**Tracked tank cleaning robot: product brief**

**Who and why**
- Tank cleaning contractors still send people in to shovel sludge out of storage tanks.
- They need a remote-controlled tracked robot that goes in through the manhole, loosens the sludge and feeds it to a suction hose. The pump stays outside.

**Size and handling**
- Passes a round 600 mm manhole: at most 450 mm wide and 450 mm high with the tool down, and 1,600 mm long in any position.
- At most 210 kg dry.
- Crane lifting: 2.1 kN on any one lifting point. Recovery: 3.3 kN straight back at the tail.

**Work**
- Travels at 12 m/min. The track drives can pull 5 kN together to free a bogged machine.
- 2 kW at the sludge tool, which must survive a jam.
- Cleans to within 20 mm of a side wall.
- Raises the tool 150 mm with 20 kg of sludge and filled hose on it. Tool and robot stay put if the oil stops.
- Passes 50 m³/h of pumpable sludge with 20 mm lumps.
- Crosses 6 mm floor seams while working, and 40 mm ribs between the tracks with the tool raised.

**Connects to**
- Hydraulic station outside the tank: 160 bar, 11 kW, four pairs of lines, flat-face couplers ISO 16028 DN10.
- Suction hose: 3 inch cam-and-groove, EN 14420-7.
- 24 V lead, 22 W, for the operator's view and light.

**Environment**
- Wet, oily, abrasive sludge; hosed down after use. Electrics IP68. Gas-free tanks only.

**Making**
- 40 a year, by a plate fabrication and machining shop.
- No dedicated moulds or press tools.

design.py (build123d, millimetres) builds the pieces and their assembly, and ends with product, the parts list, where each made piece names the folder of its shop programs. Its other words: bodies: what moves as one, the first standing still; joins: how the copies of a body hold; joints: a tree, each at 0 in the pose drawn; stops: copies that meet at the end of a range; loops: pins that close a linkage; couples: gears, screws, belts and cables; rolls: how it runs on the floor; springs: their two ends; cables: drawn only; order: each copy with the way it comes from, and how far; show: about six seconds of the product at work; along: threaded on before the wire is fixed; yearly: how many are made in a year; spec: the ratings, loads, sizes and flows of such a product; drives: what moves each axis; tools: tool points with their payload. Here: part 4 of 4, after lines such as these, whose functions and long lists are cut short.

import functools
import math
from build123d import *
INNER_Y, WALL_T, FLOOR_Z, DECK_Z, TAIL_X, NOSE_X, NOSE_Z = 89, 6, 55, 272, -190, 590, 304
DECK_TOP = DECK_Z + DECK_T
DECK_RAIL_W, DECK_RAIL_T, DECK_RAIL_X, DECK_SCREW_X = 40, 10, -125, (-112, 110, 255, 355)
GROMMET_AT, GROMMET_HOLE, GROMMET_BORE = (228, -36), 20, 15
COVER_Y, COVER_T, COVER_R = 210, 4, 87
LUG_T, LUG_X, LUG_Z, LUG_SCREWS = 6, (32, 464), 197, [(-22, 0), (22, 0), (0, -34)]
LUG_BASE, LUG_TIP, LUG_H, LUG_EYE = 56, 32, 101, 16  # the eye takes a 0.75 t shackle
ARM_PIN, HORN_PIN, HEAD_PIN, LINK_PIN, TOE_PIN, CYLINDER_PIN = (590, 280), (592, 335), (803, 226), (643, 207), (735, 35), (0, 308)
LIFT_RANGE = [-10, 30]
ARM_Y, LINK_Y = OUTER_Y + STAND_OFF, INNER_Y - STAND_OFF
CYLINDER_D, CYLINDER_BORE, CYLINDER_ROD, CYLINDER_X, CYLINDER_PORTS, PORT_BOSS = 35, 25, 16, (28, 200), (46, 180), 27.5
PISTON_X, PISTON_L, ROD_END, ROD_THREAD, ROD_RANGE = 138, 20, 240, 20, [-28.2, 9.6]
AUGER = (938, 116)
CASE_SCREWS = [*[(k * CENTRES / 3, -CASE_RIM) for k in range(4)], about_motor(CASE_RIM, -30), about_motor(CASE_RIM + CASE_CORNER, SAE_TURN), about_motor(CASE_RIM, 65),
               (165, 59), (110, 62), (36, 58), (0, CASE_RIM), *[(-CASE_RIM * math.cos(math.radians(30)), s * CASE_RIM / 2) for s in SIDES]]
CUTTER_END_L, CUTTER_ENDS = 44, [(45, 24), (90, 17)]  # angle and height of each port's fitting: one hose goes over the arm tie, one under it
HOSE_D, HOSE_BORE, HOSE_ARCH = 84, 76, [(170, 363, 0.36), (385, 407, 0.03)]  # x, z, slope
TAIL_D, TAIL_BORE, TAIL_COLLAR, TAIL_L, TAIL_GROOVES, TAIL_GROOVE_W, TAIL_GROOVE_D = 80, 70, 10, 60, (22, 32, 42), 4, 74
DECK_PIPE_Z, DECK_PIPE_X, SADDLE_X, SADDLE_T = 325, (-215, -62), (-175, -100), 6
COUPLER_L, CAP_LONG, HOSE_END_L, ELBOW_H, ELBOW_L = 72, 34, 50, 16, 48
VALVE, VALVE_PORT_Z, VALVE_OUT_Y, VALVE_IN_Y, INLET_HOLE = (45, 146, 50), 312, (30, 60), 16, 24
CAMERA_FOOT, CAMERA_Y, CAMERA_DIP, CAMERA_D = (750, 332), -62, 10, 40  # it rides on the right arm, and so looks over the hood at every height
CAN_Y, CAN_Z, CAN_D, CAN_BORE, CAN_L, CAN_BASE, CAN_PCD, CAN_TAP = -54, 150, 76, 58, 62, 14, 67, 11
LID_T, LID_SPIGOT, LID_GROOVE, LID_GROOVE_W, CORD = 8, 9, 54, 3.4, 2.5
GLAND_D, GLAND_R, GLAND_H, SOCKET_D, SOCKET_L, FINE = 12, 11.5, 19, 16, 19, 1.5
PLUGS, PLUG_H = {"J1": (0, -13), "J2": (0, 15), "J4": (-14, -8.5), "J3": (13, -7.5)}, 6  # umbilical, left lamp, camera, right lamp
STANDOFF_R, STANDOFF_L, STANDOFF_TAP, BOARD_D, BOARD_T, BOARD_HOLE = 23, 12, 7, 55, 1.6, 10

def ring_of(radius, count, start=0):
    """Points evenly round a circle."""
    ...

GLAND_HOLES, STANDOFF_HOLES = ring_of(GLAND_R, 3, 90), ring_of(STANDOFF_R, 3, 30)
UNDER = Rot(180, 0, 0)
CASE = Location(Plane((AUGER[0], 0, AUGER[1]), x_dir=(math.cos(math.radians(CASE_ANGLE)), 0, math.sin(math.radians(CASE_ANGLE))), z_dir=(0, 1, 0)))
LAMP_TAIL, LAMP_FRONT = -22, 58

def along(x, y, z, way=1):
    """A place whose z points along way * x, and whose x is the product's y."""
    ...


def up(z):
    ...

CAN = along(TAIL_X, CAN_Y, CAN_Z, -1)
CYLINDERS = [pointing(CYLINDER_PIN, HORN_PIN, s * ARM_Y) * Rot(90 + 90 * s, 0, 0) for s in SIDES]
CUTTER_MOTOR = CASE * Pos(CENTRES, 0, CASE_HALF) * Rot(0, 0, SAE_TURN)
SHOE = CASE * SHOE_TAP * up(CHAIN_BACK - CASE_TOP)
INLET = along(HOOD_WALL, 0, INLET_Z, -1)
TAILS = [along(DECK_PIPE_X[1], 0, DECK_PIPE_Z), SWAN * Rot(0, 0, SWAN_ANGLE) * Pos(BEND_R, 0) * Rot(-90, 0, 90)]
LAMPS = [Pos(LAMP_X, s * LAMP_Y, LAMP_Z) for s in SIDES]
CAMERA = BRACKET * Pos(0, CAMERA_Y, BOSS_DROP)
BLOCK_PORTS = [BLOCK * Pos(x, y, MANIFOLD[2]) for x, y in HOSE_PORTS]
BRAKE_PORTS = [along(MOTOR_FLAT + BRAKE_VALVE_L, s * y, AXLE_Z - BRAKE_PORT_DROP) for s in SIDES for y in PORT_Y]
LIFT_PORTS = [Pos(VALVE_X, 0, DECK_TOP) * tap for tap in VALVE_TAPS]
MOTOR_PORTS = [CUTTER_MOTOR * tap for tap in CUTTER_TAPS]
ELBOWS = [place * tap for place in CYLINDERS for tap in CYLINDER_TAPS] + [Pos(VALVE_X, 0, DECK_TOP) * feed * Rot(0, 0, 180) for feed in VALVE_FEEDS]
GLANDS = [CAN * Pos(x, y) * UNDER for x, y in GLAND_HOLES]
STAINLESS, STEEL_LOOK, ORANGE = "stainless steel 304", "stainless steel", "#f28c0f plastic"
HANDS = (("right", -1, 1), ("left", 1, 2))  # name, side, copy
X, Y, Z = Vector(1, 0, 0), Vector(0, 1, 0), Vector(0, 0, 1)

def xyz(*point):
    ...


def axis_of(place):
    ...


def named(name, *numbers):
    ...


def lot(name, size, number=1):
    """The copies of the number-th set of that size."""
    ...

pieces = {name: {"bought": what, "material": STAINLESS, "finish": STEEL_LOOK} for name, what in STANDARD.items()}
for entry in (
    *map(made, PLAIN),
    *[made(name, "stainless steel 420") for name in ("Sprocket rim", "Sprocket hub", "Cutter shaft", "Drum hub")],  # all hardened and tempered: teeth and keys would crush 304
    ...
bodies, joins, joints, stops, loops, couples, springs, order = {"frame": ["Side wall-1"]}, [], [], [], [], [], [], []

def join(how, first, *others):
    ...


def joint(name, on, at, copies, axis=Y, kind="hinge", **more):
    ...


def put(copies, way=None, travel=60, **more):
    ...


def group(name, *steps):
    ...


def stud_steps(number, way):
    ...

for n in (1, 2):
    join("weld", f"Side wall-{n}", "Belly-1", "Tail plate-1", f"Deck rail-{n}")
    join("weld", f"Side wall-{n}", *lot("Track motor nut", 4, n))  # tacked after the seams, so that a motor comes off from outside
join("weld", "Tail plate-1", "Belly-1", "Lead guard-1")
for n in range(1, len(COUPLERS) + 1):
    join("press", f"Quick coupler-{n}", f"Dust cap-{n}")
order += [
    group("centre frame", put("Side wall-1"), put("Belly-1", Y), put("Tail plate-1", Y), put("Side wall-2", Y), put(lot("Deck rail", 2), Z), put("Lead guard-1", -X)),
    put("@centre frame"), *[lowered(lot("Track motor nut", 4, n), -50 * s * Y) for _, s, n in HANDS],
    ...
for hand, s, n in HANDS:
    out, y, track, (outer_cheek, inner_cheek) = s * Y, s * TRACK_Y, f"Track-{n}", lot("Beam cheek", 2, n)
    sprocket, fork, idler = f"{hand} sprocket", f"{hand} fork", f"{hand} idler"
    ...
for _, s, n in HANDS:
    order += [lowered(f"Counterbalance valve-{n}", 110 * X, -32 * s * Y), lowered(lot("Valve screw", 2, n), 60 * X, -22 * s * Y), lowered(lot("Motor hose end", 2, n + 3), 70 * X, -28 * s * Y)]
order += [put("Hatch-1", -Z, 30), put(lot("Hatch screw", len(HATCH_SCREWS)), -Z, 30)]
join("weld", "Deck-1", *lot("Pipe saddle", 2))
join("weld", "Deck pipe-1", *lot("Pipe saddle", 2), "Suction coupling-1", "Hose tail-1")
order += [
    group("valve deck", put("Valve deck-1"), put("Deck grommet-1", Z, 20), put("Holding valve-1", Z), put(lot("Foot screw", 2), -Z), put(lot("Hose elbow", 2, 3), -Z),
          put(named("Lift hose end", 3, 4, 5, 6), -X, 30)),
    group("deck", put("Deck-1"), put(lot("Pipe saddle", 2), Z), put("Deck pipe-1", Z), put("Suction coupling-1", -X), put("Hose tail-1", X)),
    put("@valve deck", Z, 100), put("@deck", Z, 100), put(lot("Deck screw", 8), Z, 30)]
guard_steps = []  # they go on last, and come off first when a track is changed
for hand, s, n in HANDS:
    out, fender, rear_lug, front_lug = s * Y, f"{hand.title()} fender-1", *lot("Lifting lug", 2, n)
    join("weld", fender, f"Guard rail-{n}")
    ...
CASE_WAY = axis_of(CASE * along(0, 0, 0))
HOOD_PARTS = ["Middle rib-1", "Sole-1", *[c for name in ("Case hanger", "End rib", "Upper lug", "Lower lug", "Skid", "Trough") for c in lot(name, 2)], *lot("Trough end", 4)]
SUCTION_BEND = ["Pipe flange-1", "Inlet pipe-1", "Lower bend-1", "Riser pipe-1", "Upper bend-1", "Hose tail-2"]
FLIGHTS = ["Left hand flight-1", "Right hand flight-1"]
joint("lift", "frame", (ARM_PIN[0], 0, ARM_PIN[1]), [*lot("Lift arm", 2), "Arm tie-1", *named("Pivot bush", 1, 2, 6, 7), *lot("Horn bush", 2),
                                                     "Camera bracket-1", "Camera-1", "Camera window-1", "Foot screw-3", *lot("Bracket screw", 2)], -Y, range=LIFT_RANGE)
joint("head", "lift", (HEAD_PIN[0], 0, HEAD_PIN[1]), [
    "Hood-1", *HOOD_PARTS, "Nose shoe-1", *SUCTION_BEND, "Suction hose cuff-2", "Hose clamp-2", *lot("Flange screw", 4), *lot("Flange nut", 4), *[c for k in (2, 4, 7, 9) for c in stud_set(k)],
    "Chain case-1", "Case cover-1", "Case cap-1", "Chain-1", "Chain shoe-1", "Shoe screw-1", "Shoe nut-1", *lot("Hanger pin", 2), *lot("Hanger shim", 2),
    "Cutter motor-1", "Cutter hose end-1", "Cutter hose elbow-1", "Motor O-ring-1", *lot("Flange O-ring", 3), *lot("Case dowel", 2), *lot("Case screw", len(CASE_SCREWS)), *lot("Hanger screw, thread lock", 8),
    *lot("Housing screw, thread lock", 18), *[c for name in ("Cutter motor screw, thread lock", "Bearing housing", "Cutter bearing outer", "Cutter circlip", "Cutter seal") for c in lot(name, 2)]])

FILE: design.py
joint("cutter", "head", CASE.position, [
    "Cutter shaft-1", "Shaft sprocket-1", *FLIGHTS, "Cutter key-1", *lot("Drum screw, thread lock", 12), *lot("End washer", 2, 2), *lot("End screw, thread lock", 2, 2),
    *[c for name in ("Sprocket spacer", "Drum key", "Cutter bearing inner", "Seal sleeve", "Drum hub", "Drum tube", "Drum disc", "Drum ring") for c in lot(name, 2)]])
joint("cutter motor", "head", CUTTER_MOTOR.position, ["Cutter motor shaft-1", "Motor sprocket-1", "Motor key-1", "Sprocket washer-1", "Sprocket screw, thread lock-1"])
couples.append({"follows": "cutter motor", "drive": "cutter", "between": ["Motor sprocket-1", "Shaft sprocket-1"], "belt": "Chain-1"})
join("weld", "Hood-1", *HOOD_PARTS)
for first, second in zip(SUCTION_BEND, SUCTION_BEND[1:]):  # the flange is welded on its outer face only
    join("weld", first, second)
join("weld", "Arm tie-1", *lot("Lift arm", 2))
join("weld", "Nose shoe-1", *lot("Case hanger", 2))
join("press", "Chain case-1", *lot("Case dowel", 2), *lot("Hanger pin", 2))
join("glue", "Shoe screw-1", "Chain shoe-1")  # retaining compound, so that the shoe doesn't follow a sagging chain off the screw
drum_steps, cylinder_steps, pin_steps = [], [], []
for hand, s, n in HANDS:
    out, barrel, rod, link = s * Y, f"{hand} barrel", f"{hand} rod", f"{hand} link"
    first, bushes, cylinder = 5 * n - 4, lot("Pivot bush", 5, n), CYLINDERS[n - 1]
    stroke = axis_of(cylinder * along(0, 0, 0))
    joint(link, "frame", (LINK_PIN[0], s * LINK_Y, LINK_PIN[1]), [f"Lower link-{n}", *bushes[2:4]])
    joint(barrel, "frame", cylinder.position, [f"Lift cylinder-{n}", bushes[4], *lot("Hose elbow", 2, n)])
    joint(rod, barrel, (cylinder * Pos(PISTON_X, 0)).position, [f"{name}-{n}" for name in ("Lift cylinder rod", "Pull bar", "Clevis nut", "Clevis", "Clevis pin", "Clevis circlip")],
          stroke, "slide", range=ROD_RANGE)
    stops += [{"joint": rod, "at": end, "between": [f"Lift cylinder rod-{n}", f"Lift cylinder-{n}"]} for end in ROD_RANGE]
    loops += [{"between": [link, "head"], "at": xyz(TOE_PIN[0], s * LINK_Y, TOE_PIN[1]), "axis": xyz(Y)}, {"between": [rod, "lift"], "at": xyz(HORN_PIN[0], s * ARM_Y, HORN_PIN[1]), "axis": xyz(Y)}]
    join("weld", f"Skid-{n}", f"End rib-{n}")
    for other in ("Sole-1", f"Trough-{n}"):
        join("weld", other, *lot("Trough end", 2, n))
    join("weld", "Sole-1", f"Trough-{n}")
    join("weld", f"Drum tube-{n}", f"Drum disc-{n}", f"Drum ring-{n}", FLIGHTS[n - 1])
    join("press", f"Lift arm-{n}", f"Horn bush-{n}", *bushes[:2])
    join("press", f"Lift cylinder-{n}", bushes[4])
    join("press", f"Lower link-{n}", *bushes[2:4])
    join("press", f"Bearing housing-{n}", f"Cutter bearing outer-{n}", f"Cutter seal-{n}")
    join("press", "Cutter shaft-1", f"Cutter bearing inner-{n}")  # the seal sleeve is a push fit in sealing compound, clamped by the end screw
    join("press", f"Suction hose cuff-{n}", f"Hose tail-{n}")  # pushed on by hand; the clamp holds it
    join("clamp", f"Suction hose cuff-{n}", f"Hose clamp-{n}")
    order += [
        group(f"{hand} drum", put(f"Drum tube-{n}"), put(f"Drum disc-{n}", out, 80), put(f"Drum ring-{n}", -out), put(FLIGHTS[n - 1], out, 200)),
        group(link, put(f"Lower link-{n}"), put(bushes[2:4], out)),
        group(f"{hand} cylinder", put([f"Lift cylinder-{n}", f"Lift cylinder rod-{n}"]), put(bushes[4], -out), put(lot("Hose elbow", 2, n), -out),
              *[put(f"{name}-{n}", stroke) for name in ("Pull bar", "Clevis nut", "Clevis")])]  # the bar goes on with thread lock; the clevis sets both sides alike
    drum_steps += [put(f"Sprocket spacer-{n}", out, 220), put(f"Flange O-ring-{n}", out, 220), put(f"Bearing housing-{n}", out, 220), put(lot("Housing screw, thread lock", 6, n), out, 220),
                   put([f"Cutter bearing inner-{n}", f"Cutter bearing outer-{n}"], out, 150), *[put(f"{name}-{n}", out, 150) for name in ("Cutter circlip", "Seal sleeve", "Cutter seal")],
                   put(f"Drum key-{n}", CASE_WAY, 15), put(f"Drum hub-{n}", out, 100), put(f"@{hand} drum", out, 200), put(lot("Drum screw, thread lock", 6, n), out, 80),
                   put(f"End washer-{n + 2}", out, 80), put(f"End screw, thread lock-{n + 2}", out, 80)]
    for k, way in ((first, out), (first + 1, -out), (first + 2, -out), (first + 3, -out)):
        pin_steps += stud_steps(k, way)
    cylinder_steps += [put(f"@{hand} cylinder", path=[xyz(-3 * X), xyz(Z * 120)]), *stud_steps(first + 4, out),
                       put(f"Clevis pin-{n}", out, 45), put(f"Clevis circlip-{n}", -out, 20)]
TAIL_WAYS, PORT_WAY = [axis_of(tail) for tail in TAILS], [xyz(14 * axis_of(MOTOR_PORTS[0])), xyz(60 * (X + Z))]
order += [
    group("suction bend", put("Pipe flange-1"), put("Inlet pipe-1", -X), put("Lower bend-1", -X), put("Riser pipe-1", Z), put("Upper bend-1", Z), put("Hose tail-2", TAIL_WAYS[1])),
    group("chain drive", put("Shaft sprocket-1"), put("Motor sprocket-1", Y), put("Chain-1", in_place="wound")),  # it runs in semi-fluid grease, renewed through the case cap
    group("shoe screw", put("Shoe screw-1"), put("Shoe nut-1", -axis_of(SHOE))),
    group("chain case", put("Chain case-1"), put(lot("Case dowel", 2), -Y), put("Motor O-ring-1", Y), put(["Cutter motor-1", "Cutter motor shaft-1"], Y), put(lot("Cutter motor screw, thread lock", 2), Y, 30),
          put("Motor key-1", -CASE_WAY, 12), put("@chain drive", -Y), put("Sprocket washer-1", -Y), put("Sprocket screw, thread lock-1", -Y), put("Chain shoe-1", -Y), put("@shoe screw", axis_of(SHOE), 30),
          put("Case cover-1", -Y), put(lot("Case screw", len(CASE_SCREWS)), -Y), put("Flange O-ring-3", -Y), put("Case cap-1", -Y), put(lot("Housing screw, thread lock", 6, 3), -Y)),
    group("cutter shaft", put("Cutter shaft-1"), put("Cutter key-1", CASE_WAY, 15)),
    group("head", put("Hood-1"), put("Middle rib-1", Z), put(lot("End rib", 2), Z - X), put(lot("Upper lug", 2), Z - X), put(lot("Lower lug", 2), -X), put(lot("Skid", 2), -Z),
          put(lot("Case hanger", 2), X - Z, 260), put("Nose shoe-1", -Z), put("Sole-1", -Z), put(lot("Trough end", 4), X + Z), put(lot("Trough", 2), X + Z),
          put("@chain case", CASE_WAY, 260), put(lot("Hanger shim", 2), -CASE_WAY, 200), put(lot("Hanger screw, thread lock", 4), -Y, 220), put(lot("Hanger screw, thread lock", 4, 2), Y, 220),
          put(lot("Hanger pin", 2), Y, 260), put("@cutter shaft", -Y, 400),  # the pins' holes are opened through hangers, case and cover together
          put("@suction bend", -X, 100), put(lot("Flange screw", 4), X, 30), put(lot("Flange nut", 4), -X, 20), *drum_steps),
    group("arms", put("Lift arm-1"), put("Arm tie-1", Y), put("Lift arm-2", Y), put(named("Pivot bush", 1, 7) + ["Horn bush-2"], Y, 30), put(named("Pivot bush", 2, 6) + ["Horn bush-1"], -Y, 30)),
    put("@head", X, 300), put("@arms", Z, 150), put("@right link", X * 0.3 + Z, 20), put("@left link", X * 0.3 + Z, 20), *pin_steps, *cylinder_steps,
    put("Cutter hose elbow-1", path=PORT_WAY, turn={"at": xyz(MOTOR_PORTS[1].position), "axis": xyz(axis_of(MOTOR_PORTS[1])), "angle": 90}), put("Cutter hose end-1", path=PORT_WAY),
    group("camera", put("Camera bracket-1"), put(["Camera-1", "Camera window-1"], axis_of(CAMERA)), put("Foot screw-3", -axis_of(CAMERA), 30)), put("@camera", Z, 80), put(lot("Bracket screw", 2), Y, 20),
    *[put(f"{name}-{n}", way, 70) for n, way in enumerate(TAIL_WAYS, 1) for name in ("Suction hose cuff", "Hose clamp")], *guard_steps]


def leaving(body, place, length):
    """Where a line leaves a fitting along its z."""
    return [body, xyz((place * up(length)).position), xyz(axis_of(place))]


def entering(body, place, length):
    return leaving(body, place * UNDER, -length)


def via(point, way, body="frame"):
    return [body, xyz(*point), xyz(Vector(*way).normalized())]


def line(d, *through, finish="black rubber"):
    return {"d": d, "finish": finish, "through": list(through)}


def bend(start, turns, radius, about=Axis.Y):
    """Points along arcs that follow on from a line's point, with one for each turn in degrees."""
    body, here, way, points = start[0], Vector(*start[1]), Vector(*start[2]), [start]
    for turn in turns:
        half = way.rotate(about, turn / 2)
        here, way = here + half * 2 * radius * math.sin(math.radians(abs(turn) / 2)), half.rotate(about, turn / 2)
        points.append(via(here, way, body))
    return points


def cores(count, way):
    """A lead's cores, side by side in the junction can: feed and return, and the video pair where there are four."""
    return [CAN * Pos(way * CORE_PITCH * (k - (count - 1) / 2)) for k in range(count)]


MOTOR_HOSE, LIFT_HOSE, CABLE, LEAD_WIRE, CORE_PITCH = 16, 13, 5, 1.6, 1.7
HOSE_BEND, CABLE_BEND = 76, 20  # centre-line radii
hoses = [line(HOSE_D, leaving("frame", TAILS[0], TAIL_L), *[via((x, 0, z), (1, 0, slope)) for x, z, slope in HOSE_ARCH],
              entering("head", TAILS[1], TAIL_L), finish=ORANGE)]
for port, brake in zip(BLOCK_PORTS, BRAKE_PORTS):  # each dips to the belly, to make room for its loop
    loop = bend(leaving("frame", brake, HOSE_END_L), [19.5] * 2 + [-19.5] * 2 + [-20] * 9, HOSE_BEND)
    hoses.append(line(MOTOR_HOSE, *loop, via((20, *loop[-1][1][1:]), -X), entering("frame", port, HOSE_END_L)))
ELBOW_ENDS = [elbow * up(ELBOW_H) * Rot(0, 90, 0) for elbow in ELBOWS]
for port, end in zip(BLOCK_PORTS[4:6], ELBOW_ENDS[:3:-1]):
    hoses.append(line(LIFT_HOSE, leaving("frame", port, HOSE_END_L), via((130, end.position.Y, port.position.Z), X), entering("frame", end, ELBOW_L)))
for k, (end, port) in enumerate(zip(ELBOW_ENDS, LIFT_PORTS)):  # past the other elbow, or in a slack bow
    y = port.position.Y
    on_way = via((300, y, VALVE_PORT_Z + 14), X) if k % 2 else via((CYLINDER_PORTS[1] + 10, 1.3 * y, VALVE_PORT_Z), X)
    hoses.append(line(LIFT_HOSE, leaving(f"{HANDS[k // 2][0]} barrel", end, ELBOW_L), on_way, entering("frame", port, HOSE_END_L)))
for port, end, (angle, height), (lane, rise_x, steps) in zip(BLOCK_PORTS[6:], MOTOR_PORTS, CUTTER_ENDS, ((46, 545, 6), (66, 530, 3))):  # in a bow, which leaves slack for the lift
    bow, level = bend(leaving("head", end * up(height) * Rot(0, angle, 0), CUTTER_END_L), [-20] * steps, HOSE_BEND), port.position.Z
    hoses.append(line(MOTOR_HOSE, *bow, via((rise_x, end.position.Y, level), -X), *[via((x, lane, level), -X) for x in (400, 30)], entering("frame", port, HOSE_END_L)))
PLUG_Z = CAN_BASE + STANDOFF_L + BOARD_T + PLUG_H
leads = [line(LEAD_WIRE, entering("frame", core, CAN_L + LID_T - SOCKET_L), entering("frame", core * Pos(*PLUGS["J1"]), PLUG_Z), finish="red plastic") for core in cores(4, X)]
for (x, y), (dx, dy), (plug, count) in zip(GLAND_HOLES, ring_of(3, 3, 90), (("J2", 2), ("J4", 4), ("J3", 2))):  # through the middle of the board
    leads += [line(LEAD_WIRE, leaving("frame", core * Pos(x, y), CAN_BASE), leaving("frame", core * Pos(dx, dy), PLUG_Z - PLUG_H), leaving("frame", core * Pos(dx, dy), PLUG_Z + 1),
                   entering("frame", core * Pos(*PLUGS[plug]), PLUG_Z), finish="red plastic") for core in cores(count, Vector(-y, x).normalized())]
CABLE_WAYS = [  # what it feeds, and on which body; its lane (y, z) over the motors; its place in the grommet; its points and headings above the deck
    (LAMPS[1], "frame", (-39, 184), (1.5, 3.6), [via((240, 100, 288), Y), via((285, 160, 300), (1, 0.6, 0.4))]),
    (CAMERA, "lift", (-45, 187), (2.3, -3.2), [via((237, -75, 297), (1, -1, 0)), via((255, -82, 296), (1, 0, -0.1)), via((320, -81, 287), X), via((480, -81, 287), X), via((ARM_PIN[0], -72, 312), (1, 0, 0.45)), via((690, CAMERA_Y, 366), X, "lift")]),
    (LAMPS[0], "frame", (-40, 192), (-3.6, -0.5), [via((236, -110, 288), -Y), via((285, -162, 300), (1, -0.6, 0.4))])]
for gland, (unit, body, lane, (dx, dy), above) in zip(GLANDS, CABLE_WAYS):
    side, x, y = math.copysign(1, unit.position.Y), GROMMET_AT[0] + dx, GROMMET_AT[1] + dy
    leads.append(line(CABLE, leaving("frame", gland, -CAN_BASE), leaving("frame", gland, GLAND_H + 6), via((-60, *lane), X), via((x - 35, *lane), X), via((x, y - 5, 230), Z),
                      via((x, y, DECK_Z - DECK_RAIL_T), Z), *bend(via((x, y, DECK_TOP + 1), Z), [-30 * side] * 3, CABLE_BEND, Axis.X), *above,
                      entering(body, unit * along(0, 0, 0, -1), -LAMP_TAIL)))

product = {
    "name": "Tracked tank cleaning robot",
    "yearly": 40,
    "pieces": pieces, "bodies": bodies, "joins": joins, "joints": joints, "stops": stops, "loops": loops, "couples": couples, "springs": springs,
    "rolls": {"along": xyz(X), "wheels": [[f"{hand} idler", f"Idler disc-{n}"] for hand, _, n in HANDS], "driven_by": "right idler"},  # the wheels run on the tracks' lower runs, not on the floor
    "drives": [  # the brakes are valves that shut the oil in: a counterbalance valve on each track motor, and the lift's holding valve
        *[{"joint": f"{hand} sprocket", "by": [f"Track motor-{n}", f"Track motor shaft-{n}"], "rated": 270, "peak": 430, "speed": 110, "brake": True} for hand, _, n in HANDS],
        {"joint": "lift", "by": ["Lift cylinder-1", "Lift cylinder rod-1"], "rated": 280, "peak": 440, "speed": 12, "brake": True},  # the ratings are those of both cylinders
        {"joint": "cutter", "by": ["Cutter motor-1", "Cutter motor shaft-1"], "rated": 170, "peak": 260, "speed": 720}],
    "tools": [{"on": "Hood-1", "at": xyz(AUGER[0], 0, AUGER[1]), "payload_kg": 20}],
    # Oil, 160 bar from the station outside the tank: four pairs of couplers, each pair with its cross-port relief in the manifold.
    #   The hoses are compact SAE 100R17, 210 bar, whose least inside bend radii are 65 (DN10) and 50 (DN6). The motors have pressure shaft seals and need no drain line.
    #   Right and left track: 4 l/min each, DN10 hoses to the counterbalance valve on the motor. Cutter: 15 l/min, DN10 hoses past the arm tie.
    #   Lift: 0.4 l/min up and 0.7 down, DN6 hoses to the holding valve, and on to both cylinders. The direction valves and the stop button, which unloads the pump, are on the station.
    #   With the lift's lever in its down detent, 15 bar holds the counterbalance valve open and the head floats on its skids and nose shoe: the cylinders add 81 N m to its weight.
    # The hose bundle's earthing lead goes under the earth screw, and the suction hose's wire under its clamps.
    # 24 V, 1 A from the station's umbilical, through the socket to J1, the fuse and the reverse diode: J2 and J3 feed the lamps, 0.38 A each.
    # 12 V, 0.17 A from the board's converter: J4 feeds the camera and takes its video pair back to J1.
    "cables": hoses + leads,
    "order": order,
    "show": [
        {"light": True, "seconds": 0.5},
        {"move": {"lift": 30}, "seconds": 1.5},
        {"move": {"right sprocket": 180, "left sprocket": 180}, "seconds": 1.5},
        {"move": {"lift": 0, "cutter": 720}, "seconds": 1.5},
        {"move": {"cutter": 2160, "right sprocket": 360, "left sprocket": 360}, "seconds": 2, "steady": True}],
    "spec": {"size": [None, 450, 450], "grams": 210000,
             "volts": 24, "watts": 22, "ip": 68, "use": "vehicle, wet",  # the supply and sealing of lamps, camera and junction can
             "loads": [{"joint": "cutter", "newton_metres": 170}, {"joint": "right sprocket", "newton_metres": 270}, {"in": "Manifold-1", "bar": 160},
                       {"on": "Towing eye-1", "newtons": 3300, "way": xyz(-X)},
                       {"on": "Lifting lug-2", "newtons": 2100, "way": xyz(0, 0.2, 1), "at": xyz(LUG_X[1], -COVER_Y - COVER_T - LUG_T / 2, LUG_Z + LUG_H - 11)}],  # half the weight, snatched, on a 1 m sling
             "work": [{"drive": "lift", "by": "fluid", "out": "lift", "travel": LIFT_RANGE[1] - LIFT_RANGE[0], "newtons": 80000, "rated": 280000}],
             # wet sludge, sucked at up to 1 bar below the outside; the orange hose joins the two passages
             "flows": [{"of": "water", "bar": 1, "bore": TAIL_BORE - 2, "in": xyz((INLET * up(5)).position), "out": xyz((TAILS[1] * up(TAIL_L - 5)).position)},
                       {"of": "water", "bar": 1, "bore": TAIL_BORE - 2, "in": xyz((TAILS[0] * up(TAIL_L - 5)).position), "out": xyz(DECK_PIPE_X[0] - 60, 0, DECK_PIPE_Z)}]},
}
